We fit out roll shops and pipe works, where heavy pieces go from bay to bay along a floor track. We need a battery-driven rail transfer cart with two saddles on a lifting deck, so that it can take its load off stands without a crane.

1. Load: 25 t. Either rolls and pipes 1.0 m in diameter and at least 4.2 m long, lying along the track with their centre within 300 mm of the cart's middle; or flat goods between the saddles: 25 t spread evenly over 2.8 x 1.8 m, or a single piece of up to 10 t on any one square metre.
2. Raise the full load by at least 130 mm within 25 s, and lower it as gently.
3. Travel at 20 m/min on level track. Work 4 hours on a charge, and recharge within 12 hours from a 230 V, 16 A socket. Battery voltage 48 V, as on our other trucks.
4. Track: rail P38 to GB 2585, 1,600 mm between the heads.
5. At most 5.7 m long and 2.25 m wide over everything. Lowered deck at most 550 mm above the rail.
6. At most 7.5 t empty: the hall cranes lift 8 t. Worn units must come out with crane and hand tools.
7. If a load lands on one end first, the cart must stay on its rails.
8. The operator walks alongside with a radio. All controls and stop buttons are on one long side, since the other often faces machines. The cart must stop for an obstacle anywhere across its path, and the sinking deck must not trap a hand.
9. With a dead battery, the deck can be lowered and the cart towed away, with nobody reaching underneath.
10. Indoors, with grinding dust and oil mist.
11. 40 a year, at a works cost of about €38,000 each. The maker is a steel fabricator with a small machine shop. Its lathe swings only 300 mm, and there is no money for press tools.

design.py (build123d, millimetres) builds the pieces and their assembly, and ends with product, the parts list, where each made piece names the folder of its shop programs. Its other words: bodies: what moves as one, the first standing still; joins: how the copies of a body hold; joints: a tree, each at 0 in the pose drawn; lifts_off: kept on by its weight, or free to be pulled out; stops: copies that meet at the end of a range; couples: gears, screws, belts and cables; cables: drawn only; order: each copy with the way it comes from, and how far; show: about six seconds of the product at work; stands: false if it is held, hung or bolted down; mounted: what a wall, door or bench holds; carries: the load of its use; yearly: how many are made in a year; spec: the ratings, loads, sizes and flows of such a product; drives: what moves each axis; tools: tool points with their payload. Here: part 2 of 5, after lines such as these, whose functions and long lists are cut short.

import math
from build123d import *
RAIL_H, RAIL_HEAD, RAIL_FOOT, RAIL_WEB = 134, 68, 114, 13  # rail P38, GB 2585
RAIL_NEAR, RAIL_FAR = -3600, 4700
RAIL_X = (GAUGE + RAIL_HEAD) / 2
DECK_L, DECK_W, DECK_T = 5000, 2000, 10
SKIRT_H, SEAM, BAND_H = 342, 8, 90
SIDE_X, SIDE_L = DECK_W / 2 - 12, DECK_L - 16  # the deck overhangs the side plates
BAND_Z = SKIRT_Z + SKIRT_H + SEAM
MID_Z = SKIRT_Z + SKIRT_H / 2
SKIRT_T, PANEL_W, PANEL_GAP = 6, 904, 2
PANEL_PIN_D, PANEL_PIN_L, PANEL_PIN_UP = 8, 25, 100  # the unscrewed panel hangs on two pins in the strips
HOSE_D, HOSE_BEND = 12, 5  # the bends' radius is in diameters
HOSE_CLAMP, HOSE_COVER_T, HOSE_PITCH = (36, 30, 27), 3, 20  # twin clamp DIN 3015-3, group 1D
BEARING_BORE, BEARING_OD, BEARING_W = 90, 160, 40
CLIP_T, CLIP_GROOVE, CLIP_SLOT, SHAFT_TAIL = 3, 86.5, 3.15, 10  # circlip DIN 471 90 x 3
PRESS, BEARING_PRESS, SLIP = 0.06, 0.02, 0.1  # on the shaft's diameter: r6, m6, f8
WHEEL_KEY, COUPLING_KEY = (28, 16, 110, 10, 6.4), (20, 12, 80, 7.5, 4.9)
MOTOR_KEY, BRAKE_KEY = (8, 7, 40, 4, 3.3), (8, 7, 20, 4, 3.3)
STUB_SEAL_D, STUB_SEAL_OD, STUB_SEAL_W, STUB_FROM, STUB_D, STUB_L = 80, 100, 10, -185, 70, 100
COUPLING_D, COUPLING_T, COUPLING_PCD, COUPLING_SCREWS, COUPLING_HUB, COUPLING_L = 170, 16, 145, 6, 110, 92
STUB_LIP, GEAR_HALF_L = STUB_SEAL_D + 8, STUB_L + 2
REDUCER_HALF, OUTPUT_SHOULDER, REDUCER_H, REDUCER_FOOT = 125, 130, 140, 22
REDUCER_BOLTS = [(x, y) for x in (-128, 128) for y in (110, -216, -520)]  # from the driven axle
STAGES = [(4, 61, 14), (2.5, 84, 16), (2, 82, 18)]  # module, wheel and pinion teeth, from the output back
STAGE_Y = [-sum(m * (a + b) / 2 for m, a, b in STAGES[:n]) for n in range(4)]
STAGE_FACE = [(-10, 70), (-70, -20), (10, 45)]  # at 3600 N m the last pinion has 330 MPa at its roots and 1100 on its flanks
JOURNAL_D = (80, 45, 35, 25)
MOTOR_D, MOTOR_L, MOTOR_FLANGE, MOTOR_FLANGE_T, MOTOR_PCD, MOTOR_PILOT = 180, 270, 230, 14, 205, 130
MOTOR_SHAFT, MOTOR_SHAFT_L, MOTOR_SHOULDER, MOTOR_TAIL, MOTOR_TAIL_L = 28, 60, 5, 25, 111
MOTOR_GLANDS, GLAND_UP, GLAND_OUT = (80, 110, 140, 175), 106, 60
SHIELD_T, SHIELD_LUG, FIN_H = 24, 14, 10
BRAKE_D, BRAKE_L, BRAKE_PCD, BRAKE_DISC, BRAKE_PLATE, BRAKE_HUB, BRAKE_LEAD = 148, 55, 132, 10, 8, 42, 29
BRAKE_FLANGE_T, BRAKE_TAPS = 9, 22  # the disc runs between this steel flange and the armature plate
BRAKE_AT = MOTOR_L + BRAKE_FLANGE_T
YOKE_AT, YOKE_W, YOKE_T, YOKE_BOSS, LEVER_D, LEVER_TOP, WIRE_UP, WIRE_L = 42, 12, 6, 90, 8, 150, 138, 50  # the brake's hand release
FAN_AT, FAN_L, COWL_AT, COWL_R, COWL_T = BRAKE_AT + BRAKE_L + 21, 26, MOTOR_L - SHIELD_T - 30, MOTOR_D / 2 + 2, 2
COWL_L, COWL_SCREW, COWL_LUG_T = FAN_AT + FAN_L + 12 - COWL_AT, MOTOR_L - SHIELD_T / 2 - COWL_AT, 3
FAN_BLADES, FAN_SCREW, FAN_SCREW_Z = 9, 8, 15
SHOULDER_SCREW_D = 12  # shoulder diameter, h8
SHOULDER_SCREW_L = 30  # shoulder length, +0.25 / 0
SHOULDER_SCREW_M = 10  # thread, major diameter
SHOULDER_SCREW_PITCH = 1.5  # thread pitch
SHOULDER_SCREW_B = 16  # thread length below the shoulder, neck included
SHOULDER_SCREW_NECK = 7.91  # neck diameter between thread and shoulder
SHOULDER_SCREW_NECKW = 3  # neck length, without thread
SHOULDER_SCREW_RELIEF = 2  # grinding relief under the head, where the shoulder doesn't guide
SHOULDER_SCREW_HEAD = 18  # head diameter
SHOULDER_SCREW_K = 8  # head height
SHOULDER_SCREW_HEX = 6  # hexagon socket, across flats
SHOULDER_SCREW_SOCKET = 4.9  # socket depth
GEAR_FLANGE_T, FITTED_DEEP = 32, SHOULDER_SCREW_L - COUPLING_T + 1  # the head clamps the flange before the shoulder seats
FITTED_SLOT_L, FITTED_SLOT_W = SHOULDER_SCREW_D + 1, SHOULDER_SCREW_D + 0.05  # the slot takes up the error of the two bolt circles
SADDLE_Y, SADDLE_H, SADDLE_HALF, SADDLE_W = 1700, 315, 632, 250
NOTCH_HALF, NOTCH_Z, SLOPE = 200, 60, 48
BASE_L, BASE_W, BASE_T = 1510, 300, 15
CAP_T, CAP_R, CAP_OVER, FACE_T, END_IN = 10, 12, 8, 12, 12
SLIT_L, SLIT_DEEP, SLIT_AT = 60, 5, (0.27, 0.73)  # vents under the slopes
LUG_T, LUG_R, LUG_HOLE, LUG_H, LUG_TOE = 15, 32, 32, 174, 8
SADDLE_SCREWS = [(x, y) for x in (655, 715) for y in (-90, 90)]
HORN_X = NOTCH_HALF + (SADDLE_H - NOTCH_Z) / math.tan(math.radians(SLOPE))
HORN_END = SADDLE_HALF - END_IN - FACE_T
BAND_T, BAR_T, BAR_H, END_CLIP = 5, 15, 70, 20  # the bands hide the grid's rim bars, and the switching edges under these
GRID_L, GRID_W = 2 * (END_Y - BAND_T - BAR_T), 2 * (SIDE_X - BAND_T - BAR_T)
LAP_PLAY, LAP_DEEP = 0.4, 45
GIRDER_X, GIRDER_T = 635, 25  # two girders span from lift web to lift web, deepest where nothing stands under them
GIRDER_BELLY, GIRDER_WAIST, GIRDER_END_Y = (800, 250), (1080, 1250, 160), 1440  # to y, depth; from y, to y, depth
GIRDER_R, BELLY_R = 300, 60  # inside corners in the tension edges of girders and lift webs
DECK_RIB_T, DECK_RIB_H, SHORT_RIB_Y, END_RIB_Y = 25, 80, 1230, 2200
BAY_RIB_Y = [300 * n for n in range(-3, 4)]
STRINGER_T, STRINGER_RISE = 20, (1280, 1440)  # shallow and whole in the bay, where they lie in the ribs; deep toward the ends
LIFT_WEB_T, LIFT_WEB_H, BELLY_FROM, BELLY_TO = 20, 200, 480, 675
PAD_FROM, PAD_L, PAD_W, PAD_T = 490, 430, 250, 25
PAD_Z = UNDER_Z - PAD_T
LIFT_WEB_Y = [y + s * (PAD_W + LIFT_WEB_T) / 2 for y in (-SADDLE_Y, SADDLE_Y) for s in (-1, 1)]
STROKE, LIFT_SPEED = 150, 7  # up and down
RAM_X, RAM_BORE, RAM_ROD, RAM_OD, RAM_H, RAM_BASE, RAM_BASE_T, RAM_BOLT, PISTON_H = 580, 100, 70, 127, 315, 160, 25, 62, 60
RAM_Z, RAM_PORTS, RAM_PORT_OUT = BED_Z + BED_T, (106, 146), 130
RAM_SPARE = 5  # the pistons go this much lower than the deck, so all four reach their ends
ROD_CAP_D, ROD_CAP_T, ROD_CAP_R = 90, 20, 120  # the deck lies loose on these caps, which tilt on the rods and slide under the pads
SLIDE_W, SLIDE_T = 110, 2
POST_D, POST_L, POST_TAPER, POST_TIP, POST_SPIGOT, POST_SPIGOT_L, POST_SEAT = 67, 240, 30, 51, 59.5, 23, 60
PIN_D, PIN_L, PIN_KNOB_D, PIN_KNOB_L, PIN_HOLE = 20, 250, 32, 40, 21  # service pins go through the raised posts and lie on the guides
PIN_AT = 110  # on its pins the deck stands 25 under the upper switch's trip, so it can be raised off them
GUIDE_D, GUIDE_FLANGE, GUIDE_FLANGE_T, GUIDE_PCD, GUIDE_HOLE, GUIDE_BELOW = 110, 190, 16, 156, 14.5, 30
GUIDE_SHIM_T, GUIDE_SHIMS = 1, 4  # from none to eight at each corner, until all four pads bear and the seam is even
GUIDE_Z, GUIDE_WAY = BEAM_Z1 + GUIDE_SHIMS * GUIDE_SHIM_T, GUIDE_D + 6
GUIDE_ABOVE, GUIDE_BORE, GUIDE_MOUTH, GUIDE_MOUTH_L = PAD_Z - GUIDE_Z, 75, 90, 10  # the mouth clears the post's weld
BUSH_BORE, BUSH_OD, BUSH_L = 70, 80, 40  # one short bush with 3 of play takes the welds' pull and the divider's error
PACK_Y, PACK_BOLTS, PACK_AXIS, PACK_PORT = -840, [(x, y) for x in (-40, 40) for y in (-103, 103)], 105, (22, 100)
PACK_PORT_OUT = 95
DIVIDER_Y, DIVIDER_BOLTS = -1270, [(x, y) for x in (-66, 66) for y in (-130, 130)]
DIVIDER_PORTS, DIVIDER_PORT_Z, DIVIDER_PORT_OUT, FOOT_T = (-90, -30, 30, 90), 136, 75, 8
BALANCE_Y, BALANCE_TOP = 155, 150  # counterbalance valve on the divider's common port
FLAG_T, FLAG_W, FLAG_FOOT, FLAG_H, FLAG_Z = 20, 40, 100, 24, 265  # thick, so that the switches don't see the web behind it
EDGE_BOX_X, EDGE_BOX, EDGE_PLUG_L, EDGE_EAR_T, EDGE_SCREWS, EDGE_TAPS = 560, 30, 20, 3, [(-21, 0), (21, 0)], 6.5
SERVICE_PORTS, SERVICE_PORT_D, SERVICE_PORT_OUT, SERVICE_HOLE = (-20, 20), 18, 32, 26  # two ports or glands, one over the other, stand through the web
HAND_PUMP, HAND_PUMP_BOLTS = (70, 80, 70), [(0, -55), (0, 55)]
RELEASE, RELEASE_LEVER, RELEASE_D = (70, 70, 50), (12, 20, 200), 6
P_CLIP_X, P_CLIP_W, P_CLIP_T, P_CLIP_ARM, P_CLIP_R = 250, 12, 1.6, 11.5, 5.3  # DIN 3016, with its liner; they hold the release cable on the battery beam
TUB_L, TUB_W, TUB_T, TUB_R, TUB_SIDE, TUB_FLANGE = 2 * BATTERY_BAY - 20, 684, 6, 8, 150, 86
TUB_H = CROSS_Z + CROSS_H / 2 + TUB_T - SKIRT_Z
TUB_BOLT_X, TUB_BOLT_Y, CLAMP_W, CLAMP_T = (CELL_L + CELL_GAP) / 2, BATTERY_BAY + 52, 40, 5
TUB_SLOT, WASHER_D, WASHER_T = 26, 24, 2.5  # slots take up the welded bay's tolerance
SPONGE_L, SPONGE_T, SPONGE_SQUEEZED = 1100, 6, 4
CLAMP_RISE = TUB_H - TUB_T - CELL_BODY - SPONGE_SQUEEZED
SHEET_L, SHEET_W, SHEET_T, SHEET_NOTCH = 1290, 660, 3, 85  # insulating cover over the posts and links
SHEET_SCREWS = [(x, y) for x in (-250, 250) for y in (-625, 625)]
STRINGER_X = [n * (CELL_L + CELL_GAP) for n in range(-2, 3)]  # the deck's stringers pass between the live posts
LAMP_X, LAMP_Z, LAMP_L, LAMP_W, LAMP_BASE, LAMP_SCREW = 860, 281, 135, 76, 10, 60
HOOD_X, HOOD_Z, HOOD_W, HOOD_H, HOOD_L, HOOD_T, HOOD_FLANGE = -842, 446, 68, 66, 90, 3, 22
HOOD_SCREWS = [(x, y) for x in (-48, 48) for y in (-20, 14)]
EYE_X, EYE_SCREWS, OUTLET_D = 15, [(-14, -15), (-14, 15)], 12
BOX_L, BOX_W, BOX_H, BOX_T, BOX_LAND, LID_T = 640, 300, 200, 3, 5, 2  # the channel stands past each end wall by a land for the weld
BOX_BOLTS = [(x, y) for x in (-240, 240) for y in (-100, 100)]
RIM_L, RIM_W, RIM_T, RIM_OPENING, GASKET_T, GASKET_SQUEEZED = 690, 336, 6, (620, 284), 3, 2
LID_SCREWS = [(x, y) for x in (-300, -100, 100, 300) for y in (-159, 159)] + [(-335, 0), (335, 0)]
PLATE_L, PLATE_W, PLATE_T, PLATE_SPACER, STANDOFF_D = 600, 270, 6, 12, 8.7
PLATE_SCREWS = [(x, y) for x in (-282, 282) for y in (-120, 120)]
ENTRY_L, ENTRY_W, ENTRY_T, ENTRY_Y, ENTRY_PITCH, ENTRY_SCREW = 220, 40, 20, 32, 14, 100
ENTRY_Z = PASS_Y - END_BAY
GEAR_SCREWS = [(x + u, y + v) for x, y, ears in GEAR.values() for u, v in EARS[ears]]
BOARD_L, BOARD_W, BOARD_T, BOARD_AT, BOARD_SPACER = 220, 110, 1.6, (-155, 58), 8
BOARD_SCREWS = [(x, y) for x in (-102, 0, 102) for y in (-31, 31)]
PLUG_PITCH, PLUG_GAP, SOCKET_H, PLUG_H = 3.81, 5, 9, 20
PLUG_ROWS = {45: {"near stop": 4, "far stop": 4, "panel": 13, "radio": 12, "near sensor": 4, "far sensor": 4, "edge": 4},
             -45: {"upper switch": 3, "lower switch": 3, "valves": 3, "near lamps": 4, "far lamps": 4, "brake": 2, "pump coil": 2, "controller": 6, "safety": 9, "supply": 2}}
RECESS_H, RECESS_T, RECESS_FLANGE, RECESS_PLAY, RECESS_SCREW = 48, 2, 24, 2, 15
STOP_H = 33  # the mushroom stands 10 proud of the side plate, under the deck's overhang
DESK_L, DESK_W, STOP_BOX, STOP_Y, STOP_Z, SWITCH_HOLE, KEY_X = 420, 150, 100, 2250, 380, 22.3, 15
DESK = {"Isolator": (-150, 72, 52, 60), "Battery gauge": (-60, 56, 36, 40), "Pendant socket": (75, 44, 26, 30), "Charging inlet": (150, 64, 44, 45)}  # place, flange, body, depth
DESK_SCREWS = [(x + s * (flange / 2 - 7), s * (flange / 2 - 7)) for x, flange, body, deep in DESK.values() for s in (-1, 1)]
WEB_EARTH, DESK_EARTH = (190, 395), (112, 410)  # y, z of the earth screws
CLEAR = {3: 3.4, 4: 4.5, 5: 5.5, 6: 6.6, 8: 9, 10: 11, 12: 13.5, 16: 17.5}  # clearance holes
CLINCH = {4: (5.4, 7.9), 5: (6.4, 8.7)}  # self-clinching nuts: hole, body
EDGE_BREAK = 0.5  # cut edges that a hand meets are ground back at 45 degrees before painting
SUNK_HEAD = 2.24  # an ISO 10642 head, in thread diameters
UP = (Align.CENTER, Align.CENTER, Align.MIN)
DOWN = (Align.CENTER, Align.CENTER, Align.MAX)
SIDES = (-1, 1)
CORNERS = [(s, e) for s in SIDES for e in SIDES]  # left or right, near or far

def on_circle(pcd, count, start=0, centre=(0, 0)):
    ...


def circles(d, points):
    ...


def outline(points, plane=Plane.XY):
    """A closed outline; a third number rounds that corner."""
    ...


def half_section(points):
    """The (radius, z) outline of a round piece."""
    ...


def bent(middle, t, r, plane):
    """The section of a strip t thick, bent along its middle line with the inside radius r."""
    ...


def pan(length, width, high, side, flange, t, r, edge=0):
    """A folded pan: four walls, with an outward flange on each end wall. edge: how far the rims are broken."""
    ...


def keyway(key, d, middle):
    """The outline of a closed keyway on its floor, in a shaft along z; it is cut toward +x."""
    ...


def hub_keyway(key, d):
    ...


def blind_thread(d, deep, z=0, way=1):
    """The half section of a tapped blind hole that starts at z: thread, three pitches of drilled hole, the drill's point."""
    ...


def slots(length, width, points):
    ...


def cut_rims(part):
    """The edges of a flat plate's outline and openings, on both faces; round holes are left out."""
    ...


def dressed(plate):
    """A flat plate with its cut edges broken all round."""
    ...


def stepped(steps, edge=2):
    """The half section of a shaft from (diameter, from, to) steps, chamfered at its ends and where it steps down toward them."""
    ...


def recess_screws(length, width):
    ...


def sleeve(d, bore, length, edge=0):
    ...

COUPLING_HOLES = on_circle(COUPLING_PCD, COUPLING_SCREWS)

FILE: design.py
FITTED_HOLES = FITTED_HOLE, FITTED_SLOT = COUPLING_HOLES[::COUPLING_SCREWS // 2]
CLAMP_HOLES = [point for point in COUPLING_HOLES if point not in FITTED_HOLES]


def make_coupling_flange():
    bore, hub, rim = STUB_D / 2, COUPLING_HUB / 2, COUPLING_D / 2
    with BuildPart() as part:
        revolve(half_section([(bore, 1), (bore + 1, 0), (rim - 1, 0), (rim, 1), (rim, COUPLING_T - 1), (rim - 1, COUPLING_T), (hub, COUPLING_T, 3),
                              (hub, COUPLING_L - 2), (hub - 2, COUPLING_L), (bore + 1, COUPLING_L), (bore, COUPLING_L - 1)]), axis=Axis.Z)
        extrude(hub_keyway(COUPLING_KEY, STUB_D), amount=COUPLING_L, mode=Mode.SUBTRACT)
        extrude(circles(SHOULDER_SCREW_D, [FITTED_HOLE]), amount=COUPLING_T, mode=Mode.SUBTRACT)  # H7
        extrude(slots(FITTED_SLOT_L, FITTED_SLOT_W, [FITTED_SLOT]), amount=COUPLING_T, mode=Mode.SUBTRACT)
        extrude(circles(CLEAR[SHOULDER_SCREW_M], CLAMP_HOLES), amount=COUPLING_T, mode=Mode.SUBTRACT)
    return part.part


# ---------------------------------------------------------------- deck and its guides

DECK_SCREWS = [(s * x, e * SADDLE_Y + y) for s, e in CORNERS for x, y in SADDLE_SCREWS]
END_BAND_L, SIDE_BAR_L = GRID_W + 2 * BAR_T, GRID_L + 2 * BAR_T


def make_deck_plate():
    with BuildPart() as part:
        Box(DECK_W, DECK_L, DECK_T, align=UP)
        chamfer(cut_rims(part), EDGE_BREAK)
        extrude(circles(CLEAR[16], DECK_SCREWS), amount=DECK_T, mode=Mode.SUBTRACT)
    return part.part


def flat(length, high, t):
    with BuildPart() as part:
        Box(length, high, t, align=UP)
    return part.part


def make_side_band():
    bar = flat(SIDE_L, BAND_H, BAND_T)
    with BuildPart() as part:
        add(bar)
        chamfer(part.edges().filter_by(Axis.Y), EDGE_BREAK)  # the sawn ends stand out at the deck's corners
    return part.part


def make_end_band():
    return flat(END_BAND_L, BAND_H, BAND_T)


def make_side_bar():
    return flat(SIDE_BAR_L, BAR_H, BAR_T)


def make_end_bar():
    """Its inner face is z = 0; the threads for the edge box are used at the near end only."""
    with BuildPart() as part:
        Box(GRID_W, BAR_H, BAR_T, align=UP)
        for x, y in EDGE_SCREWS:
            at = Pos(EDGE_BOX_X + x, y)
            revolve(at * blind_thread(4, EDGE_TAPS), axis=Axis(at.position, (0, 0, 1)), mode=Mode.SUBTRACT)
    return part.part


def grid_outline(*lower):
    """A plate that hangs under the deck plate, y = 0, from the corners of half its lower edge: distance from its middle, depth, radius."""
    half = [(x, -deep, *r) for x, deep, *r in lower] + [(lower[-1][0], 0)]
    return outline(half + [(-x, *rest) for x, *rest in reversed(half)])


def clipped(length, deep):
    """An end at a rim bar, clear of the switching edge."""
    return (length / 2 - END_CLIP, deep), (length / 2, BAR_H)


def laps(places, t, top, bottom):
    """Slots for crossing plates t thick, between two depths."""
    with BuildSketch(mode=Mode.PRIVATE) as sketch:
        with Locations(*[(x, -top) for x in places]):
            Rectangle(t + LAP_PLAY, bottom - top, align=(Align.CENTER, Align.MAX))
    return sketch.sketch


def make_stringer():
    with BuildPart() as part:
        extrude(grid_outline(*zip(STRINGER_RISE, (LAP_DEEP, BAND_H)), *clipped(GRID_L, BAND_H)), amount=STRINGER_T)
        extrude(laps([e * END_RIB_Y for e in SIDES], DECK_RIB_T, LAP_DEEP, BAND_H), amount=STRINGER_T, mode=Mode.SUBTRACT)
        extrude(laps(LIFT_WEB_Y, LIFT_WEB_T, LAP_DEEP, BAND_H), amount=STRINGER_T, mode=Mode.SUBTRACT)
    return part.part


def cross_plate(t, *lower):
    """It is slotted from above for the stringers, so its tension edge is whole."""
    with BuildPart() as part:
        extrude(grid_outline(*lower), amount=t)
        extrude(laps(STRINGER_X, STRINGER_T, 0, LAP_DEEP), amount=t, mode=Mode.SUBTRACT)
    return part.part


def make_deck_rib():
    return cross_plate(DECK_RIB_T, *clipped(GRID_W, DECK_RIB_H))


def make_short_rib():
    """It ends between the girders, whose waists stay whole."""
    return cross_plate(DECK_RIB_T, (GIRDER_X - GIRDER_T / 2, DECK_RIB_H))


def make_lift_web():
    return cross_plate(LIFT_WEB_T, (BELLY_FROM, LIFT_WEB_H), (BELLY_TO, BAND_H, BELLY_R), *clipped(GRID_W, BAND_H))


def make_girder():
    """Its waists clear the shaft guards, and its ends the cross beams. The ribs fill its slots, which lie about the neutral axis."""
    start, end, waist = GIRDER_WAIST
    with BuildPart() as part:
        extrude(grid_outline(GIRDER_BELLY, (start, waist, GIRDER_R), (end, waist), (GIRDER_END_Y, BAND_H, GIRDER_R), (LIFT_WEB_Y[2] - LIFT_WEB_T / 2, BAND_H)), amount=GIRDER_T)
        extrude(laps(BAY_RIB_Y, DECK_RIB_T, 0, DECK_RIB_H), amount=GIRDER_T, mode=Mode.SUBTRACT)
    return part.part


def make_deck_pad():
    """Takes the saddle's screws and a guide post, and lies on a cylinder's cap; x counts from the cart's middle."""
    with BuildPart() as part:
        with Locations((PAD_FROM + PAD_L / 2, 0)):
            Box(PAD_L, PAD_W, PAD_T, align=UP)
        extrude(circles(16, SADDLE_SCREWS), amount=PAD_T, mode=Mode.SUBTRACT)
        extrude(circles(POST_SEAT, [(RAIL_X, 0)]), amount=PAD_T, mode=Mode.SUBTRACT)
    return part.part


def make_slide_plate():
    """Polished sheet, bonded under a pad, for the cap's PTFE to slide on."""
    with BuildPart() as part:
        with BuildSketch():
            RectangleRounded(SLIDE_W, SLIDE_W, 5)
        extrude(amount=SLIDE_T)
    return part.part


FLAG_Y = LIFT_WEB_Y[0] - LIFT_WEB_T / 2
FLAG_TOP = BAND_Z - 40


def make_switch_flag():
    """The foot's lower edge trips the lower switch, its upper edge the upper one."""
    w, top = FLAG_W / 2, FLAG_TOP - FLAG_Z
    with BuildPart() as part:
        extrude(outline([(w, 0), (w, top), (-w, top), (-w, FLAG_H, 8), (w - FLAG_FOOT, FLAG_H), (w - FLAG_FOOT, 0)]), amount=FLAG_T)
    return part.part


def make_guide_post():
    """Bright bar. Its spigot stands in the pad, and its shoulder, z = 0, is welded to it; the taper finds the bush as the deck is set on."""
    r, spigot = POST_D / 2, POST_SPIGOT / 2
    with BuildPart() as part:
        revolve(half_section([(0, -POST_L), (POST_TIP / 2, -POST_L), (r, POST_TAPER - POST_L), (r, 0), (spigot, 0),
                              (spigot, POST_SPIGOT_L - 1), (spigot - 1, POST_SPIGOT_L), (0, POST_SPIGOT_L)]), axis=Axis.Z)
        with Locations((0, 0, -PIN_AT)):
            Cylinder(PIN_HOLE / 2, POST_D, rotation=(0, 90, 0), mode=Mode.SUBTRACT)
    return part.part


BUSH_Z = GUIDE_ABOVE - GUIDE_MOUTH_L - BUSH_L
GUIDE_INSIDE = [(GUIDE_MOUTH / 2 + 1, GUIDE_ABOVE), (GUIDE_MOUTH / 2, GUIDE_ABOVE - 1), (GUIDE_MOUTH / 2, BUSH_Z + BUSH_L), (BUSH_OD / 2 + 1, BUSH_Z + BUSH_L),
                (BUSH_OD / 2, BUSH_Z + BUSH_L - 1), (BUSH_OD / 2, BUSH_Z), (GUIDE_BORE / 2, BUSH_Z)]


def make_guide():
    """Holds the bush on a shoulder; the lowered deck, or a service pin, rests on its top."""
    r, rim = GUIDE_D / 2, GUIDE_FLANGE / 2
    with BuildPart() as part:
        revolve(half_section([(GUIDE_BORE / 2, -GUIDE_BELOW), (r - 2, -GUIDE_BELOW), (r, 2 - GUIDE_BELOW), (r, 0), (rim, 0), (rim, GUIDE_FLANGE_T - 1), (rim - 1, GUIDE_FLANGE_T),
                              (r, GUIDE_FLANGE_T, 5), (r, GUIDE_ABOVE - 2), (r - 2, GUIDE_ABOVE), *GUIDE_INSIDE]), axis=Axis.Z)
        extrude(circles(GUIDE_HOLE, on_circle(GUIDE_PCD, 4, 45)), amount=GUIDE_FLANGE_T, mode=Mode.SUBTRACT)  # wide, to line up on the template of the posts
    return part.part


def make_guide_shim():
    with BuildPart() as part:
        with BuildSketch():
            Circle(GUIDE_FLANGE / 2)
            Circle(GUIDE_WAY / 2, mode=Mode.SUBTRACT)
            add(circles(GUIDE_HOLE, on_circle(GUIDE_PCD, 4, 45)), mode=Mode.SUBTRACT)
        extrude(amount=GUIDE_SHIM_T)
    return part.part


# ---------------------------------------------------------------- saddle; heights count from the deck

def saddle_line(depth, end):
    """The right half of the saddle's top, that far under its surface: floor corner, horn corner, end."""
    shift = depth * math.tan(math.radians(SLOPE / 2))
    return [(NOTCH_HALF + shift, NOTCH_Z - depth), (HORN_X + shift, SADDLE_H - depth), (end, SADDLE_H - depth)]


def make_saddle_base():
    with BuildPart() as part:
        Box(BASE_L, BASE_W, BASE_T, align=UP)
        chamfer(cut_rims(part), EDGE_BREAK)
        extrude(circles(CLEAR[16], [(s * x, y) for s in SIDES for x, y in SADDLE_SCREWS]), amount=BASE_T, mode=Mode.SUBTRACT)
    return part.part


def make_saddle_strip():
    """Caps, slopes and floor in one bent strip."""
    half = saddle_line(CAP_T / 2, SADDLE_HALF + CAP_OVER)
    with BuildPart() as part:
        extrude(bent([(-x, z) for x, z in reversed(half)] + half, CAP_T, CAP_R, Plane.XZ), amount=SADDLE_W / 2 + CAP_OVER, both=True)
        chamfer((part.faces().filter_by(Axis.X) + part.faces().filter_by(Axis.Y)).edges(), EDGE_BREAK)
    return part.part


def make_saddle_face():
    floor, horn, end = saddle_line(CAP_T, SADDLE_HALF)
    half = [(*floor, CAP_R + CAP_T), (*horn, CAP_R), end, (SADDLE_HALF, BASE_T)]
    with BuildPart() as part:
        with BuildSketch():
            add(outline([(-p[0], *p[1:]) for p in half] + half[::-1]))
            for s in SIDES:
                for f in SLIT_AT:
                    with Locations(Location((s * (floor[0] + f * (horn[0] - floor[0])), floor[1] + f * (horn[1] - floor[1])), s * SLOPE)):
                        Rectangle(SLIT_L, 2 * SLIT_DEEP, mode=Mode.SUBTRACT)
        extrude(amount=FACE_T)
        chamfer(part.edges().filter_by(Axis.Y), EDGE_BREAK)  # the upright ends; the other edges are welded
    return part.part


def make_saddle_rib():
    floor, horn, end = saddle_line(CAP_T, HORN_END)
    toe = floor[0] - 50
    with BuildPart() as part:
        extrude(outline([(toe, BASE_T), (HORN_END, BASE_T), end, (*horn, CAP_R), (*floor, CAP_R + CAP_T), (toe, floor[1])]), amount=CAP_T)
    return part.part


def make_saddle_end():
    with BuildPart() as part:
        Box(SADDLE_W - 2 * FACE_T, SADDLE_H - CAP_T - BASE_T, FACE_T, align=(Align.CENTER, Align.MIN, Align.MIN))
    return part.part


def make_saddle_lug():
    """A tear-drop eye; its straight back is x = 0."""
    reach = math.hypot(LUG_R - LUG_TOE, LUG_H)
    turn = math.atan2(-LUG_H, LUG_TOE - LUG_R) + math.acos(LUG_R / reach)
    touch = (LUG_R + LUG_R * math.cos(turn), LUG_H + LUG_R * math.sin(turn))
    with BuildPart() as part:
        with BuildSketch():
            with BuildLine():
                Polyline((LUG_R, LUG_H + LUG_R), (0, LUG_H + LUG_R - 8), (0, 0), (LUG_TOE, 0), touch)
                RadiusArc(touch, (LUG_R, LUG_H + LUG_R), -LUG_R)
            make_face()
            with Locations((LUG_R, LUG_H)):
                Circle(LUG_HOLE / 2, mode=Mode.SUBTRACT)
        extrude(amount=LUG_T)
    return part.part


# ---------------------------------------------------------------- sheet work for the electrics

TUB_HOLES = [(e * TUB_BOLT_Y, s * TUB_BOLT_X) for s, e in CORNERS]
SHEET_TAPS = [(y, x) for x, y in SHEET_SCREWS]


def make_battery_tray():
    with BuildPart() as part:
        add(pan(TUB_L, TUB_W, TUB_H, TUB_SIDE, TUB_FLANGE, TUB_T, TUB_R))
        extrude(Plane.XY.offset(TUB_H) * slots(TUB_SLOT, CLEAR[12], TUB_HOLES), amount=-TUB_T, mode=Mode.SUBTRACT)
        extrude(Plane.XY.offset(TUB_H) * circles(5, SHEET_TAPS), amount=-TUB_T, mode=Mode.SUBTRACT)
        extrude(circles(20, [(0, 0)]), amount=TUB_T, mode=Mode.SUBTRACT)  # drain
        chamfer(part.edges().filter_by(GeomType.CIRCLE).sort_by_distance((0, 0, 0))[0], EDGE_BREAK)
    return part.part


def make_cell_clamp():
    m, knee, end = CLAMP_T / 2, TUB_L / 2 - TUB_T - 2 * CLAMP_T, TUB_L / 2 + TUB_FLANGE
    half = [(knee, m), (knee, CLAMP_RISE + m), (end, CLAMP_RISE + m)]
    with BuildPart() as part:
        extrude(bent([(-x, z) for x, z in reversed(half)] + half, CLAMP_T, CLAMP_T, Plane.XZ), amount=CLAMP_W / 2, both=True)
        extrude(Plane.XY.offset(CLAMP_RISE) * slots(TUB_SLOT, CLEAR[12], [(e * TUB_BOLT_Y, 0) for e in SIDES]), amount=CLAMP_T, mode=Mode.SUBTRACT)
    return part.part


def make_clamp_pad():
    with BuildPart() as part:
        Box(SPONGE_L, CLAMP_W, SPONGE_T, align=UP)
    return part.part


def make_battery_cover():
    """Lies on the posts and the tray's flanges, and is notched round the clamps' ends."""
    with BuildPart() as part:
        with BuildSketch():
            RectangleRounded(SHEET_W, SHEET_L, 10)
            with GridLocations(2 * TUB_BOLT_X, SHEET_L, 2, 2):
                RectangleRounded(CLAMP_W + 10, 2 * SHEET_NOTCH, 4, mode=Mode.SUBTRACT)
            add(circles(CLEAR[6], SHEET_SCREWS), mode=Mode.SUBTRACT)
        extrude(amount=SHEET_T)
    return part.part


ENTRY_NUTS = [(ENTRY_Y + e * ENTRY_SCREW, ENTRY_Z) for e in SIDES]


def make_control_box():
    """A channel; its end walls and rim are welded on all round, so the box is tight."""
    w, m = (BOX_W - BOX_T) / 2, BOX_T / 2
    with BuildPart() as part:
        extrude(bent([(-w, BOX_H), (-w, m), (w, m), (w, BOX_H)], BOX_T, BOX_T, Plane.YZ), amount=BOX_L / 2 + BOX_LAND, both=True)
        extrude(circles(CLEAR[8], BOX_BOLTS), amount=BOX_T, mode=Mode.SUBTRACT)
        extrude(circles(STANDOFF_D, PLATE_SCREWS), amount=BOX_T, mode=Mode.SUBTRACT)
    return part.part


def make_box_end():
    w = BOX_W / 2 - BOX_T
    with BuildPart() as part:
        with BuildSketch():
            add(outline([(-w, BOX_T, BOX_T), (w, BOX_T, BOX_T), (w, BOX_H), (-w, BOX_H)]))
            add(slots(2 * ENTRY_SCREW - 20, ENTRY_PITCH + 4, [(ENTRY_Y, ENTRY_Z)]), mode=Mode.SUBTRACT)
            add(circles(CLINCH[5][0], ENTRY_NUTS), mode=Mode.SUBTRACT)
        extrude(amount=BOX_T)
    return part.part


def lid_shape(t, hole, opening=None):
    with BuildPart() as part:
        with BuildSketch():
            RectangleRounded(RIM_L, RIM_W, 5)
            add(circles(hole, LID_SCREWS), mode=Mode.SUBTRACT)
            if opening:
                RectangleRounded(*opening, 5, mode=Mode.SUBTRACT)
        extrude(amount=t)
    return part.part


def make_box_rim():
    """Its threads lie outside the box's walls."""
    return dressed(lid_shape(RIM_T, 5, RIM_OPENING))


def make_box_gasket():
    return lid_shape(GASKET_T, CLEAR[5] + 0.5, RIM_OPENING)


def make_box_lid():
    return dressed(lid_shape(LID_T, CLEAR[5] + 0.5))


BOARD_TAPS = [(BOARD_AT[0] + x, BOARD_AT[1] + y) for x, y in BOARD_SCREWS]


def make_mounting_plate():
    with BuildPart() as part:
        with BuildSketch():
            RectangleRounded(PLATE_L, PLATE_W, 5)
            for d, points in ((CLEAR[6], PLATE_SCREWS), (5, GEAR_SCREWS), (3, BOARD_TAPS)):
                add(circles(d, points), mode=Mode.SUBTRACT)
        extrude(amount=PLATE_T)
    return part.part


def plug_places():
    """The middle of each plug on the relay board."""
    places = {}
    for y, row in PLUG_ROWS.items():
        x = -sum(poles * PLUG_PITCH + PLUG_GAP for poles in row.values()) / 2
        for name, poles in row.items():
            places[name] = (x + (poles * PLUG_PITCH + PLUG_GAP) / 2, y)
            x += poles * PLUG_PITCH + PLUG_GAP
    return places


def make_relay_board():
    with BuildPart() as part:
        with BuildSketch():
            Rectangle(BOARD_L, BOARD_W)
            add(circles(3.2, BOARD_SCREWS), mode=Mode.SUBTRACT)
        extrude(amount=BOARD_T)
    return part.part


def recess(length, width, deep, holes, edge=0):
    with BuildPart() as part:
        add(pan(length, width, deep, deep - RECESS_T, RECESS_FLANGE, RECESS_T, RECESS_T, edge))
        extrude(Plane.XY.offset(deep) * circles(CLEAR[5], recess_screws(length, width)), amount=-RECESS_T, mode=Mode.SUBTRACT)
        for d, points in holes:
            extrude(circles(d, points), amount=RECESS_T, mode=Mode.SUBTRACT)
    return part.part


DESK_EARTH_AT = (DESK_EARTH[0], MID_Z - DESK_EARTH[1])


def make_control_recess():
    units = [(body + 1, [(x, 0)]) for x, flange, body, deep in DESK.values()]
    return recess(DESK_L, DESK_W, RECESS_H, [(SWITCH_HOLE, [(KEY_X, 0)]), (CLINCH[4][0], DESK_SCREWS), (CLEAR[5], [DESK_EARTH_AT]), *units], EDGE_BREAK)


def make_stop_recess():
    return recess(STOP_BOX, STOP_BOX, STOP_H, [(SWITCH_HOLE, [(0, 0)])])

def make_sensor_hood():
    """Open in front and below; its flanges lie on z = 0."""
    w, h, m, bend = (HOOD_W - HOOD_T) / 2, HOOD_H / 2, HOOD_T / 2, 2 * HOOD_T
    with BuildPart() as part:
        extrude(bent([(-w, -h), (-w, h - m), (w, h - m), (w, -h)], HOOD_T, HOOD_T, Plane.XY.offset(bend + HOOD_T)), amount=HOOD_L - bend - HOOD_T, dir=(0, 0, 1))
        for s in SIDES:
            foot = [(s * w, HOOD_L), (s * w, m), (s * (HOOD_W / 2 + HOOD_FLANGE), m)]
            extrude(bent(foot, HOOD_T, HOOD_T, Plane.XZ.offset(h)), amount=HOOD_H - bend - HOOD_T, dir=(0, 1, 0))
        extrude(circles(CLEAR[4], HOOD_SCREWS), amount=HOOD_T, mode=Mode.SUBTRACT)
    return part.part


# ---------------------------------------------------------------- bought: fasteners, keys, bearings, seals

def hexagon(across_flats, z):
    with BuildSketch(Plane.XY.offset(z), mode=Mode.PRIVATE) as sketch:
        RegularPolygon(across_flats / 2, 6, major_radius=False)
    return sketch.sketch


def make_cap_screw(d, length):
    head, key = {6: (10, 5), 8: (13, 6), 10: (16, 8), 16: (24, 14)}[d]
    with BuildPart() as part:
        revolve(half_section([(0, -length), (d / 2, -length), (d / 2, 0), (head / 2, 0), (head / 2, 0.9 * d), (head / 2 - 0.1 * d, d), (0, d)]), axis=Axis.Z)
        extrude(hexagon(key, d), amount=-0.55 * d, mode=Mode.SUBTRACT)
    return part.part


def make_hex_bolt(d, length):
    flats, high = {6: (10, 4), 8: (13, 5.3), 12: (18, 7.5), 16: (24, 10)}[d]
    with BuildPart() as part:
        Cylinder(d / 2, length, align=DOWN)
        extrude(hexagon(flats, 0), amount=high)
    return part.part


def make_sunk_screw(d, length):
    with BuildPart() as part:
        revolve(half_section([(0, -length), (d / 2, -length), (d / 2, -0.62 * d), (SUNK_HEAD * d / 2, 0), (0, 0)]), axis=Axis.Z)
        extrude(hexagon(2 * d / 3, 0), amount=-0.4 * d, mode=Mode.SUBTRACT)
    return part.part


def make_button_screw(d, length):
    head, high = {3: 5.7, 4: 7.6, 5: 9.5, 6: 10.5, 8: 14}[d] / 2, 0.55 * d
    with BuildPart() as part:
        revolve(half_section([(0, -length), (d / 2, -length), (d / 2, 0), (head, 0), (head, 0.2 * high), (0.7 * d, 0.75 * high), (0.45 * d, high), (0, high)]), axis=Axis.Z)
        extrude(hexagon(0.6 * d, high), amount=-0.35 * d, mode=Mode.SUBTRACT)
    return part.part


def make_shoulder_screw_screw():
    down = (Align.CENTER, Align.CENTER, Align.MAX)
    with BuildPart() as screw:
        with Locations((0, 0, SHOULDER_SCREW_L + SHOULDER_SCREW_K)):
            Cylinder(SHOULDER_SCREW_HEAD / 2, SHOULDER_SCREW_K, align=down)
        chamfer(screw.edges().group_by(Axis.Z)[-1], 0.04 * SHOULDER_SCREW_HEAD)
        with BuildSketch(Plane.XY.offset(SHOULDER_SCREW_L + SHOULDER_SCREW_K)):
            RegularPolygon(SHOULDER_SCREW_HEX / 2, 6, major_radius=False)
        extrude(amount=-SHOULDER_SCREW_SOCKET, mode=Mode.SUBTRACT)
        with Locations((0, 0, SHOULDER_SCREW_L)):
            Cylinder(0.47 * SHOULDER_SCREW_D, SHOULDER_SCREW_RELIEF, align=down)
        with Locations((0, 0, SHOULDER_SCREW_L - SHOULDER_SCREW_RELIEF)):
            Cylinder(SHOULDER_SCREW_D / 2, SHOULDER_SCREW_L - SHOULDER_SCREW_RELIEF, align=down)  # the ground shoulder
        chamfer(screw.edges().group_by(Axis.Z)[0], 0.03 * SHOULDER_SCREW_D)
        Cylinder(SHOULDER_SCREW_NECK / 2, SHOULDER_SCREW_NECKW, align=down)
        with Locations((0, 0, -SHOULDER_SCREW_NECKW)):
            Cylinder(SHOULDER_SCREW_M / 2, SHOULDER_SCREW_B - SHOULDER_SCREW_NECKW, align=down)  # the thread, at its major diameter
        chamfer(screw.edges().group_by(Axis.Z)[0], 0.6 * SHOULDER_SCREW_PITCH)
    return screw.part


def make_panel_pin():
    with BuildPart() as part:
        Cylinder(PANEL_PIN_D / 2, PANEL_PIN_L, align=DOWN)
        chamfer(part.edges().sort_by(Axis.Z)[0], 1)
    return part.part


def make_service_pin():
    r, knob = PIN_D / 2, PIN_KNOB_D / 2
    with BuildPart() as part:
        revolve(half_section([(0, -PIN_L), (r - 3, -PIN_L), (r, 8 - PIN_L), (r, 0), (knob, 0, 3), (knob, PIN_KNOB_L, 8), (0, PIN_KNOB_L)]), axis=Axis.Z)
    return part.part


def make_nut(d, flats, high):
    with BuildPart() as part:
        extrude(hexagon(flats, 0), amount=high)
        Cylinder(d / 2, high, align=UP, mode=Mode.SUBTRACT)
    return part.part


def make_lock_nut(d):
    flats, high, total = {5: (8, 4.7, 6.2), 12: (18, 10.8, 14.4)}[d]
    with BuildPart() as part:
        extrude(hexagon(flats, 0), amount=high)
        revolve(half_section([(0, high), (0.47 * flats, high), (0.4 * flats, total), (0, total)]), axis=Axis.Z)
        Cylinder(d / 2, total, align=UP, mode=Mode.SUBTRACT)
    return part.part


def make_clinch_nut(d):
    shank, body = (size / 2 for size in CLINCH[d])
    with BuildPart() as part:
        revolve(half_section([(d / 2, -0.9), (shank, -0.9), (shank, 0), (body, 0), (body, 2), (d / 2, 2)]), axis=Axis.Z)
    return part.part


def make_set_screw(d, length):
    with BuildPart() as part:
        Cylinder(d / 2, length, align=DOWN)
        chamfer(part.edges().sort_by(Axis.Z)[0], 0.1 * d)
        extrude(hexagon(d / 2, 0), amount=-0.52 * d, mode=Mode.SUBTRACT)
    return part.part


def make_key(key):
    with BuildPart() as part:
        with BuildSketch():
            SlotOverall(key[2], key[0])
        extrude(amount=key[1])
    return part.part


RACE_R, RACE_EDGE, RING_EDGE = 72.5, 70, 2  # the outer raceway at its middle and at the faces; the rings' chamfer


def make_bearing_outer():
    with BuildPart() as part:
        with BuildSketch(Plane.XZ):
            with BuildLine():
                Polyline((RACE_EDGE, 0), (BEARING_OD / 2, 0), (BEARING_OD / 2, BEARING_W), (RACE_EDGE, BEARING_W))
                ThreePointArc((RACE_EDGE, BEARING_W), (RACE_R, BEARING_W / 2), (RACE_EDGE, 0))
            make_face()
            chamfer(vertices().group_by(Axis.X)[-1], RING_EDGE)
        revolve(axis=Axis.Z)
    return part.part


def make_bearing_inner():
    """The inner ring with its two rows of rollers."""
    bore, ring, row = BEARING_BORE / 2, 55, BEARING_W / 2 - 2
    half = [(bore, RING_EDGE), (bore + RING_EDGE, 0), (ring, 0), (ring, 4), (RACE_EDGE + 0.8, 4), (RACE_R - 0.1, row), (ring, row)]
    with BuildPart() as part:
        revolve(half_section([*half, *[(r, BEARING_W - z) for r, z in reversed(half)]]), axis=Axis.Z)
    return part.part


def make_circlip():
    with BuildPart() as part:
        with BuildSketch():
            with Locations((0, 1.6)):
                Circle(CLIP_GROOVE / 2 + 6.6)
            Circle(CLIP_GROOVE / 2, mode=Mode.SUBTRACT)
            Rectangle(10, CLIP_GROOVE, align=(Align.CENTER, Align.MAX), mode=Mode.SUBTRACT)
        extrude(amount=CLIP_T)
    return part.part


def make_lip_seal(d, od, w):
    """Air side on z = 0."""
    r, o = d / 2, od / 2
    with BuildPart() as part:
        revolve(half_section([(r + 1.5, 0), (o - 1, 0), (o, 1), (o, w), (o - 2.5, w), (o - 2.5, 3), (r + 3.5, 3), (r + 3.5, w - 2), (r, w - 2), (r, w - 4), (r + 1.5, w - 6)]), axis=Axis.Z)
    return part.part


def make_grease_nipple():
    with BuildPart() as part:
        revolve(half_section([(0, -5.5), (3, -5.5), (3, 3), (2.2, 4), (2.2, 6), (3.2, 8), (2.2, 10.5), (0, 10.5)]), axis=Axis.Z)
        extrude(hexagon(7, 0), amount=3)
    return part.part


def make_grommet(hole, way, t):
    """Its lower lip is tapered, and is pushed through the hole."""
    bore, neck, lip, rim = way / 2, hole / 2, hole / 2 + 2, hole / 2 + 3
    with BuildPart() as part:
        revolve(half_section([(bore, -3), (neck - 1, -3), (lip, -1), (lip, 0), (neck, 0), (neck, t), (rim, t), (rim, t + 3), (bore, t + 3)]), axis=Axis.Z)
    return part.part


def make_hose_clamp():
    """Its two shells and their cover plate; the hoses run along y."""
    length, width, high = HOSE_CLAMP
    with BuildPart() as part:
        Box(length, width, high + HOSE_COVER_T, align=UP)
        extrude(Plane.XZ * circles(HOSE_D, [(s * HOSE_PITCH / 2, high / 2) for s in SIDES]), amount=width / 2, both=True, mode=Mode.SUBTRACT)
        extrude(circles(CLEAR[6], [(0, 0)]), amount=high + HOSE_COVER_T, mode=Mode.SUBTRACT)
    return part.part


def make_cable_clip():
    """Its screw is the z axis; the cable runs along y."""
    with BuildPart() as part:
        with BuildSketch(Plane.XZ):
            with Locations((-P_CLIP_W / 2, 0)):
                Rectangle(P_CLIP_ARM + P_CLIP_W / 2, P_CLIP_T, align=(Align.MIN, Align.MIN))
            with Locations((P_CLIP_ARM, P_CLIP_R)):
                Circle(P_CLIP_R)
                Circle(RELEASE_D / 2, mode=Mode.SUBTRACT)
        extrude(amount=P_CLIP_W / 2, both=True)
        extrude(circles(CLEAR[5], [(0, 0)]), amount=P_CLIP_T, mode=Mode.SUBTRACT)
    return part.part


def make_rail():
    half = [(RAIL_FOOT / 2, 0), (RAIL_FOOT / 2, 9, 3), (RAIL_WEB / 2, 24, 12), (RAIL_WEB / 2, RAIL_H - 39, 8), (RAIL_HEAD / 2, RAIL_H - 30, 3), (RAIL_HEAD / 2, RAIL_H, 13)]
    with BuildPart() as part:
        extrude(outline(half + [(-p[0], *p[1:]) for p in reversed(half)], Plane.XZ), amount=RAIL_FAR - RAIL_NEAR, dir=(0, 1, 0))
    return part.part


# ---------------------------------------------------------------- bought: drive units

def make_gear_coupling():
    """A crowned hub in its flanged sleeve."""
    with BuildPart() as part:
        revolve(half_section([(STUB_D / 2, 0), (COUPLING_D / 2, 0), (COUPLING_D / 2, GEAR_FLANGE_T), (63, GEAR_FLANGE_T), (63, 64), (58, 70), (50, 70), (50, GEAR_HALF_L),
                              (STUB_D / 2 + 1, GEAR_HALF_L), (STUB_D / 2, GEAR_HALF_L - 1)]), axis=Axis.Z)
        extrude(hub_keyway(COUPLING_KEY, STUB_D), amount=GEAR_HALF_L, mode=Mode.SUBTRACT)
        extrude(circles(SHOULDER_SCREW_M, COUPLING_HOLES), amount=GEAR_FLANGE_T, mode=Mode.SUBTRACT)
        extrude(circles(SHOULDER_SCREW_D, COUPLING_HOLES), amount=FITTED_DEEP, mode=Mode.SUBTRACT)
    return part.part


def reducer_outline(wall):
    h = REDUCER_H - wall
    return outline([(h, -h, 30), (h, h, 100), (wall - 490, h - 20, 80), (wall - 490, -h, 30)], Plane.YZ)


def make_reducer_case():
    """The output axis is x; the motor's flange is on +x."""
    motor = Plane.YZ.offset(REDUCER_HALF)
    with BuildPart() as part:
        extrude(reducer_outline(0), amount=100, both=True)
        with Locations((0, -175, 0)):  # joint flange
            Box(236, 660, 26)
        with Locations((0, -200, -REDUCER_H)):
            Box(300, 690, REDUCER_FOOT, align=UP)
        for y, d in zip(STAGE_Y, (150, 90, 76, 60)):  # bearing bosses
            extrude(Plane.YZ * circles(d, [(y, 0)]), amount=REDUCER_HALF - 4 * bool(y), both=True)
        extrude(motor * circles(MOTOR_FLANGE, [(STAGE_Y[3], 0)]), amount=-26)
        extrude(reducer_outline(12), amount=88, both=True, mode=Mode.SUBTRACT)
        for y, d in zip(STAGE_Y, JOURNAL_D):
            extrude(Plane.YZ * circles(d + 0.1, [(y, 0)]), amount=110 if y else REDUCER_HALF, both=True, mode=Mode.SUBTRACT)
        extrude(motor * circles(45.1, [(STAGE_Y[3], 0)]), amount=-40, mode=Mode.SUBTRACT)
        extrude(motor * circles(MOTOR_PILOT, [(STAGE_Y[3], 0)]), amount=-5, mode=Mode.SUBTRACT)
        extrude(motor * circles(10, on_circle(MOTOR_PCD, 4, 45, (STAGE_Y[3], 0))), amount=-22, mode=Mode.SUBTRACT)
        extrude(Plane.XY.offset(-REDUCER_H) * circles(CLEAR[16], REDUCER_BOLTS), amount=REDUCER_FOOT, mode=Mode.SUBTRACT)
        extrude(Plane.XY.offset(REDUCER_FOOT - REDUCER_H) * circles(40, REDUCER_BOLTS), amount=REDUCER_H, mode=Mode.SUBTRACT)
    return part.part


def gear_shaft(n):
    """Shaft n from the output, along z, with its wheel and pinion as blanks."""
    with BuildPart(mode=Mode.PRIVATE) as part:
        Cylinder(JOURNAL_D[n] / 2, 219 if n else 2 * OUTPUT_SHOULDER)
        for stage, which in ((n, 1), (n - 1, 2)):
            if 0 <= stage < len(STAGES):
                with Locations((0, 0, STAGE_FACE[stage][0])):
                    Cylinder(STAGES[stage][0] * STAGES[stage][which] / 2 - 0.25, STAGE_FACE[stage][1] - STAGE_FACE[stage][0], align=UP)
    return part.part


OUTPUT_KEY_AT = OUTPUT_SHOULDER + STUB_L / 2
MOTOR_KEY_AT = -MOTOR_SHAFT_L / 2 - 4


def make_reducer_output():
    with BuildPart() as part:
        add(gear_shaft(0))
        Cylinder((STUB_D + PRESS) / 2, 2 * (OUTPUT_SHOULDER + STUB_L))
        for s in SIDES:
            extrude(keyway(COUPLING_KEY, STUB_D, s * OUTPUT_KEY_AT), amount=COUPLING_KEY[1], mode=Mode.SUBTRACT)
    return part.part


def make_reducer_input():
    top = REDUCER_HALF - MOTOR_SHOULDER
    with BuildPart() as part:
        add(gear_shaft(3))
        with Locations((0, 0, top)):  # hollow end for the motor's shaft
            Cylinder(22.5, MOTOR_SHAFT_L + 4, align=DOWN)
            Cylinder(MOTOR_SHAFT / 2, MOTOR_SHAFT_L - 4, align=DOWN, mode=Mode.SUBTRACT)
        extrude(Plane.XY.offset(top) * hub_keyway(MOTOR_KEY, MOTOR_SHAFT), amount=4 - MOTOR_SHAFT_L, mode=Mode.SUBTRACT)
    return part.part


COWL_TURNS = (0, 90, 180, 270)


def radial(r, z, turn):
    return Rot(0, 0, turn) * Location((r, 0, z), (0, 90, 0))


def make_motor_stator():
    """The flange's face is z = 0; +x is up."""
    with BuildPart() as part:
        Cylinder(MOTOR_FLANGE / 2, MOTOR_FLANGE_T, align=UP)
        Cylinder(MOTOR_PILOT / 2, 4, align=DOWN)
        Cylinder(MOTOR_D / 2 - FIN_H, MOTOR_L, align=UP)
        with BuildSketch(Plane.XY.offset(MOTOR_FLANGE_T)):  # cooling fins
            with PolarLocations(MOTOR_D / 2 - 8, 24, 7.5):
                Rectangle(16, 4)
        extrude(amount=MOTOR_L - SHIELD_T - MOTOR_FLANGE_T - 4)
        with BuildSketch(Plane.XY.offset(MOTOR_L)):  # lugs for the cowl on the rear shield; the fan's air passes between them to the fins
            for turn in COWL_TURNS:
                Rectangle(COWL_R, SHIELD_LUG, rotation=turn, align=(Align.MIN, Align.CENTER))
            Circle(COWL_R, mode=Mode.INTERSECT)
        extrude(amount=-SHIELD_T)
        with Locations((GLAND_UP - 5, 0, 130)):  # terminal box
            Box(50, 80, 140)
        extrude(Plane.XZ * circles(20, [(GLAND_UP, z) for z in MOTOR_GLANDS]), amount=-GLAND_OUT)
        revolve(half_section([(0, -4), (15.05, -4), (15.05, 25), (50.5, 25), (50.5, MOTOR_L - 25), (15.05, MOTOR_L - 25), (15.05, MOTOR_L), (0, MOTOR_L)]), axis=Axis.Z, mode=Mode.SUBTRACT)
        extrude(circles(CLEAR[10], on_circle(MOTOR_PCD, 4, 45)), amount=MOTOR_FLANGE_T, mode=Mode.SUBTRACT)
        extrude(Plane.XY.offset(MOTOR_L) * circles(6, on_circle(BRAKE_PCD, 3)), amount=-BRAKE_TAPS, mode=Mode.SUBTRACT)
        with Locations(*[radial(COWL_R, COWL_AT + COWL_SCREW, a) for a in COWL_TURNS]):
            Cylinder(2.5, 12, align=DOWN, mode=Mode.SUBTRACT)
    return part.part


BRAKE_KEY_AT = BRAKE_AT + 13


def make_motor_rotor():
    with BuildPart() as part:
        revolve(stepped([(MOTOR_SHAFT, -MOTOR_SHAFT_L, -MOTOR_SHOULDER), (30, -MOTOR_SHOULDER, 25.5), (100, 25.5, MOTOR_L - 25.5),
                         (30, MOTOR_L - 25.5, MOTOR_L), (MOTOR_TAIL, MOTOR_L, MOTOR_L + MOTOR_TAIL_L)], 0.5), axis=Axis.Z)
        extrude(keyway(MOTOR_KEY, MOTOR_SHAFT, MOTOR_KEY_AT), amount=MOTOR_KEY[1], mode=Mode.SUBTRACT)
        extrude(keyway(BRAKE_KEY, MOTOR_TAIL, BRAKE_KEY_AT), amount=BRAKE_KEY[1], mode=Mode.SUBTRACT)
    return part.part


def make_brake_body():
    low, screws = BRAKE_DISC + BRAKE_PLATE + 0.3, on_circle(BRAKE_PCD, 3)
    with BuildPart() as part:
        with Locations((0, 0, low)):
            Cylinder(BRAKE_D / 2, BRAKE_L - low, align=UP)
        extrude(circles(11, screws), amount=low)
        extrude(circles(6.4, screws), amount=BRAKE_L, mode=Mode.SUBTRACT)
        Cylinder(BRAKE_HUB / 2 + 0.5, BRAKE_L, align=UP, mode=Mode.SUBTRACT)
    return part.part


def make_brake_flange():
    with BuildPart() as part:
        add(sleeve(BRAKE_D, BRAKE_HUB + 4, BRAKE_FLANGE_T))
        extrude(circles(6.4, on_circle(BRAKE_PCD, 3)), amount=BRAKE_FLANGE_T, mode=Mode.SUBTRACT)
    return part.part


def make_brake_yoke():
    """Pivots on both sides of the body, and draws the armature plate back; its springs return it."""
    r = BRAKE_D / 2
    with BuildPart() as part:
        with BuildSketch(Plane.XY.offset(YOKE_AT)):
            Circle(r + 1 + YOKE_T)
            Rectangle(YOKE_BOSS, 2 * LEVER_D, align=(Align.MIN, Align.CENTER))
            Circle(r + 1, mode=Mode.SUBTRACT)
            with Locations((-YOKE_W, 0)):
                Rectangle(BRAKE_D, 2 * BRAKE_D, align=(Align.MAX, Align.CENTER), mode=Mode.SUBTRACT)
            with GridLocations(0, BRAKE_D + YOKE_T, 1, 2):
                Rectangle(YOKE_T, YOKE_T)
        extrude(amount=YOKE_W / 2, both=True)
        with Locations(radial(YOKE_BOSS, YOKE_AT, 0)):
            Cylinder(LEVER_D / 2, YOKE_BOSS - r, align=DOWN, mode=Mode.SUBTRACT)
    return part.part


def make_brake_lever():
    """Its collar bears on z = 0."""
    with BuildPart() as part:
        Cylinder(LEVER_D / 2, YOKE_W, align=DOWN)
        Cylinder(LEVER_D / 2, LEVER_TOP - YOKE_BOSS, align=UP)
        extrude(hexagon(10, 0), amount=12)
    return part.part


def service_ports():
    return circles(SERVICE_PORT_D, [(up, 0) for up in SERVICE_PORTS])


def make_release_handle():
    """+x is up. The Bowden cable and the switch's lead leave through its foot."""
    with BuildPart() as part:
        add(switchgear("upright", RELEASE))
        extrude(service_ports(), amount=-SERVICE_PORT_OUT)
        with Locations((0, 0, RELEASE[2])):
            Box(*RELEASE_LEVER, align=UP)
    return part.part


def make_brake_plate():
    with BuildPart() as part:
        with BuildSketch(Plane.XY.offset(BRAKE_DISC)):
            Circle(BRAKE_D / 2)
            Circle(BRAKE_HUB / 2 + 0.5, mode=Mode.SUBTRACT)
            add(circles(11.4, on_circle(BRAKE_PCD, 3)), mode=Mode.SUBTRACT)
        extrude(amount=BRAKE_PLATE)
    return part.part


def make_brake_disc():
    with BuildPart() as part:
        Cylinder(BRAKE_PCD / 2 - 6.5, BRAKE_DISC, align=UP)
        Cylinder(BRAKE_HUB / 2, 25, align=UP)
        Cylinder(MOTOR_TAIL / 2, 25, align=UP, mode=Mode.SUBTRACT)
        extrude(hub_keyway(BRAKE_KEY, MOTOR_TAIL), amount=25, mode=Mode.SUBTRACT)
    return part.part


def fan_screw_at(r):
    return radial(r, FAN_SCREW_Z, 180 / FAN_BLADES)


def make_motor_fan():
    with BuildPart() as part:
        with BuildSketch():
            Circle(BRAKE_HUB / 2)
            with PolarLocations(48, FAN_BLADES):
                Rectangle(64, 3)
        extrude(amount=FAN_L)
        Cylinder(62, 3, align=UP)
        Cylinder(MOTOR_TAIL / 2, FAN_L, align=UP, mode=Mode.SUBTRACT)
        with Locations(fan_screw_at(BRAKE_HUB / 2)):
            Cylinder(3, BRAKE_HUB / 2, align=DOWN, mode=Mode.SUBTRACT)
    return part.part


def make_fan_cowl():
    """Its open end laps the fins. A lug stops the sheath of the brake's release cable."""
    r, outside, brake = COWL_R + 0.02, COWL_R + COWL_T, BRAKE_AT - COWL_AT
    with BuildPart() as part:
        revolve(half_section([(r, 0), (outside, 0), (outside, COWL_L, 12), (0, COWL_L), (0, COWL_L - COWL_T), (r, COWL_L - COWL_T, 10)]), axis=Axis.Z)
        with BuildSketch(Plane.XY.offset(COWL_L)):  # air inlet
            with PolarLocations(50, 16):
                SlotOverall(50, 7)
        extrude(amount=-COWL_T, mode=Mode.SUBTRACT)
        with BuildSketch(Plane.XY.offset(brake + YOKE_AT + WIRE_L)):
            with Locations((outside - 1, 0)):
                Rectangle(LEVER_TOP - outside, 20, align=(Align.MIN, Align.CENTER))
            add(circles(3, [(WIRE_UP, 0)]), mode=Mode.SUBTRACT)
        extrude(amount=COWL_LUG_T)
        with Locations(*[radial(r, COWL_SCREW, a) for a in COWL_TURNS]):
            Cylinder(CLEAR[5] / 2, 8, mode=Mode.SUBTRACT)
        with Locations(radial(r, brake + BRAKE_LEAD, 90)):
            Cylinder(4.5, 8, mode=Mode.SUBTRACT)
        with Locations(radial(r, brake + YOKE_AT + 3, 0)):  # the lever's way
            Box(24, 14, 8, mode=Mode.SUBTRACT)
    return part.part


# ---------------------------------------------------------------- bought: hydraulics

RAM_BOLTS = [(s * RAM_BOLT, e * RAM_BOLT) for s, e in CORNERS]
RAM_CLOSED = PAD_Z - SLIDE_T - RAM_Z
ROD_TOP = RAM_CLOSED - ROD_CAP_T + 8
ROD_DOME = ROD_CAP_R - math.sqrt(ROD_CAP_R**2 - RAM_ROD**2 / 4)


def make_cylinder_barrel():
    """On a square foot, with its pilot check valve toward +x."""
    with BuildPart() as part:
        Box(RAM_BASE, RAM_BASE, RAM_BASE_T, align=UP)
        Cylinder(RAM_OD / 2, RAM_H, align=UP)
        with Locations((83, 0, sum(RAM_PORTS) / 2)):
            Box(54, 70, 90)
        extrude(Plane.YZ * circles(22, [(0, z) for z in RAM_PORTS]), amount=RAM_PORT_OUT)
        with Locations((85, 0, RAM_PORTS[1])):  # pipe to the rod side
            Cylinder(6, 110, align=UP)
        with Locations((76, 0, RAM_PORTS[1] + 110)):
            Box(40, 26, 26)
        with Locations((0, 0, RAM_BASE_T)):
            Cylinder(RAM_BORE / 2, PISTON_H + STROKE + RAM_SPARE, align=UP, mode=Mode.SUBTRACT)
            Cylinder(RAM_ROD / 2 + 0.05, RAM_H, align=UP, mode=Mode.SUBTRACT)
        extrude(circles(CLEAR[12], RAM_BOLTS), amount=RAM_BASE_T, mode=Mode.SUBTRACT)
    return part.part


def on_dome(*rest):
    """A half section that starts with the rod's domed end."""
    rim = (RAM_ROD / 2, ROD_TOP - ROD_DOME)
    with BuildSketch(Plane.XZ, mode=Mode.PRIVATE) as sketch:
        with BuildLine():
            RadiusArc((0, ROD_TOP), rim, ROD_CAP_R)
            Polyline(rim, *rest, (0, ROD_TOP))
        make_face()
    return sketch.sketch


def make_cylinder_rod():
    low, piston = RAM_BASE_T + RAM_SPARE, RAM_BORE / 2 - 0.05
    with BuildPart() as part:
        revolve(on_dome((RAM_ROD / 2, low + PISTON_H), (piston, low + PISTON_H), (piston, low), (0, low)), axis=Axis.Z)
    return part.part


def make_rod_cap():
    low, r = RAM_CLOSED - ROD_CAP_T, ROD_CAP_D / 2
    with BuildPart() as part:
        revolve(on_dome((RAM_ROD / 2 + 2, low), (r, low), (r, RAM_CLOSED - 1), (r - 1, RAM_CLOSED), (0, RAM_CLOSED)), axis=Axis.Z)
    return part.part


def make_hand_pump():
    """+x is up, and its ports are in its foot. A service pin in its socket is the handle."""
    with BuildPart() as part:
        Box(HAND_PUMP[0], 2 * HAND_PUMP_BOLTS[-1][1] + 24, FOOT_T, align=UP)
        Box(*HAND_PUMP, align=UP)
        extrude(service_ports(), amount=-SERVICE_PORT_OUT)
        with Locations((0, 0, HAND_PUMP[2])):
            add(sleeve(30, PIN_HOLE, 60))
        extrude(circles(CLEAR[8], HAND_PUMP_BOLTS), amount=FOOT_T, mode=Mode.SUBTRACT)
    return part.part


PACK_STUD, PACK_PLUG_Z = (230, 25, PACK_AXIS + 85), PACK_AXIS + 135


def make_power_pack():
    """Tank, pump block with the solenoid valve on top, and motor, in line along x."""
    with BuildPart() as part:
        Box(120, 230, FOOT_T, align=UP)
        Box(90, 140, PACK_AXIS + 70, align=UP)
        extrude(Plane.YZ.offset(-45) * circles(180, [(0, PACK_AXIS)]), amount=-280)
        fillet(part.edges().group_by(Axis.X)[0], 20)
        extrude(Plane.YZ * circles(130, [(0, PACK_AXIS)]), amount=290)
        with Locations((-250, 0, PACK_AXIS)):  # filler and breather
            Cylinder(22, 120, align=UP)
        with Locations((0, 0, PACK_AXIS + 90)):
            Box(46, 70, 50)
            Cylinder(20, 170, rotation=(90, 0, 0))
            Box(28, 28, PACK_PLUG_Z - PACK_AXIS - 90, align=UP)
        extrude(Plane.XY.offset(PACK_AXIS) * circles(14, [(PACK_STUD[0], e * PACK_STUD[1]) for e in SIDES]), amount=PACK_STUD[2] - PACK_AXIS)
        extrude(Plane.XZ * circles(22, [(s * PACK_PORT[0], PACK_PORT[1]) for s in SIDES]), amount=PACK_PORT_OUT)  # to the divider
        extrude(Plane.XZ * circles(22, [(0, PACK_PORT[1] + up) for up in SERVICE_PORTS]), amount=-PACK_PORT_OUT)  # to the hand pump
        extrude(circles(CLEAR[8], PACK_BOLTS), amount=FOOT_T, mode=Mode.SUBTRACT)
    return part.part


def make_flow_divider():
    """Four gear sections on a block that also gathers the return lines."""
    with BuildPart() as part:
        Box(160, 290, FOOT_T, align=UP)
        Box(100, 260, 60, align=UP)
        Box(84, 260, DIVIDER_PORT_Z + 20, align=UP)
        with Locations(*[(0, y, 0) for y in DIVIDER_PORTS]):
            Box(100, 52, DIVIDER_PORT_Z + 30, align=UP)
        extrude(Plane.YZ * circles(22, [(y, DIVIDER_PORT_Z) for y in DIVIDER_PORTS]), amount=DIVIDER_PORT_OUT, both=True)
        with Locations((0, BALANCE_Y, BALANCE_TOP - 20)):  # counterbalance valve: block, ports, cartridge
            Box(84, 50, 70, align=DOWN)
        extrude(Plane.XY.offset(BALANCE_TOP) * circles(22, [(s * PACK_PORT[0], BALANCE_Y) for s in SIDES]), amount=-20)
        extrude(Plane.XZ.offset(-BALANCE_Y) * circles(26, [(0, PACK_PORT[1])]), amount=-65)
        extrude(circles(CLEAR[8], DIVIDER_BOLTS), amount=FOOT_T, mode=Mode.SUBTRACT)
    return part.part


# ---------------------------------------------------------------- bought: electrics

def make_lamp_base():
    with BuildPart() as part:
        extrude(outline([(0, -LAMP_L / 2 - 8, 16), (LAMP_W / 2, -42, 30), (LAMP_W / 2, 42, 30), (0, LAMP_L / 2 + 8, 16), (-LAMP_W / 2, 42, 30), (-LAMP_W / 2, -42, 30)]), amount=LAMP_BASE)
        Cylinder(OUTLET_D / 2 - 1, SKIRT_T + 4, align=DOWN)
        with Locations(*[(0, e * LAMP_SCREW, LAMP_BASE) for e in SIDES]):
            CounterBoreHole(CLEAR[4] / 2, 4.2, 3)
    return part.part
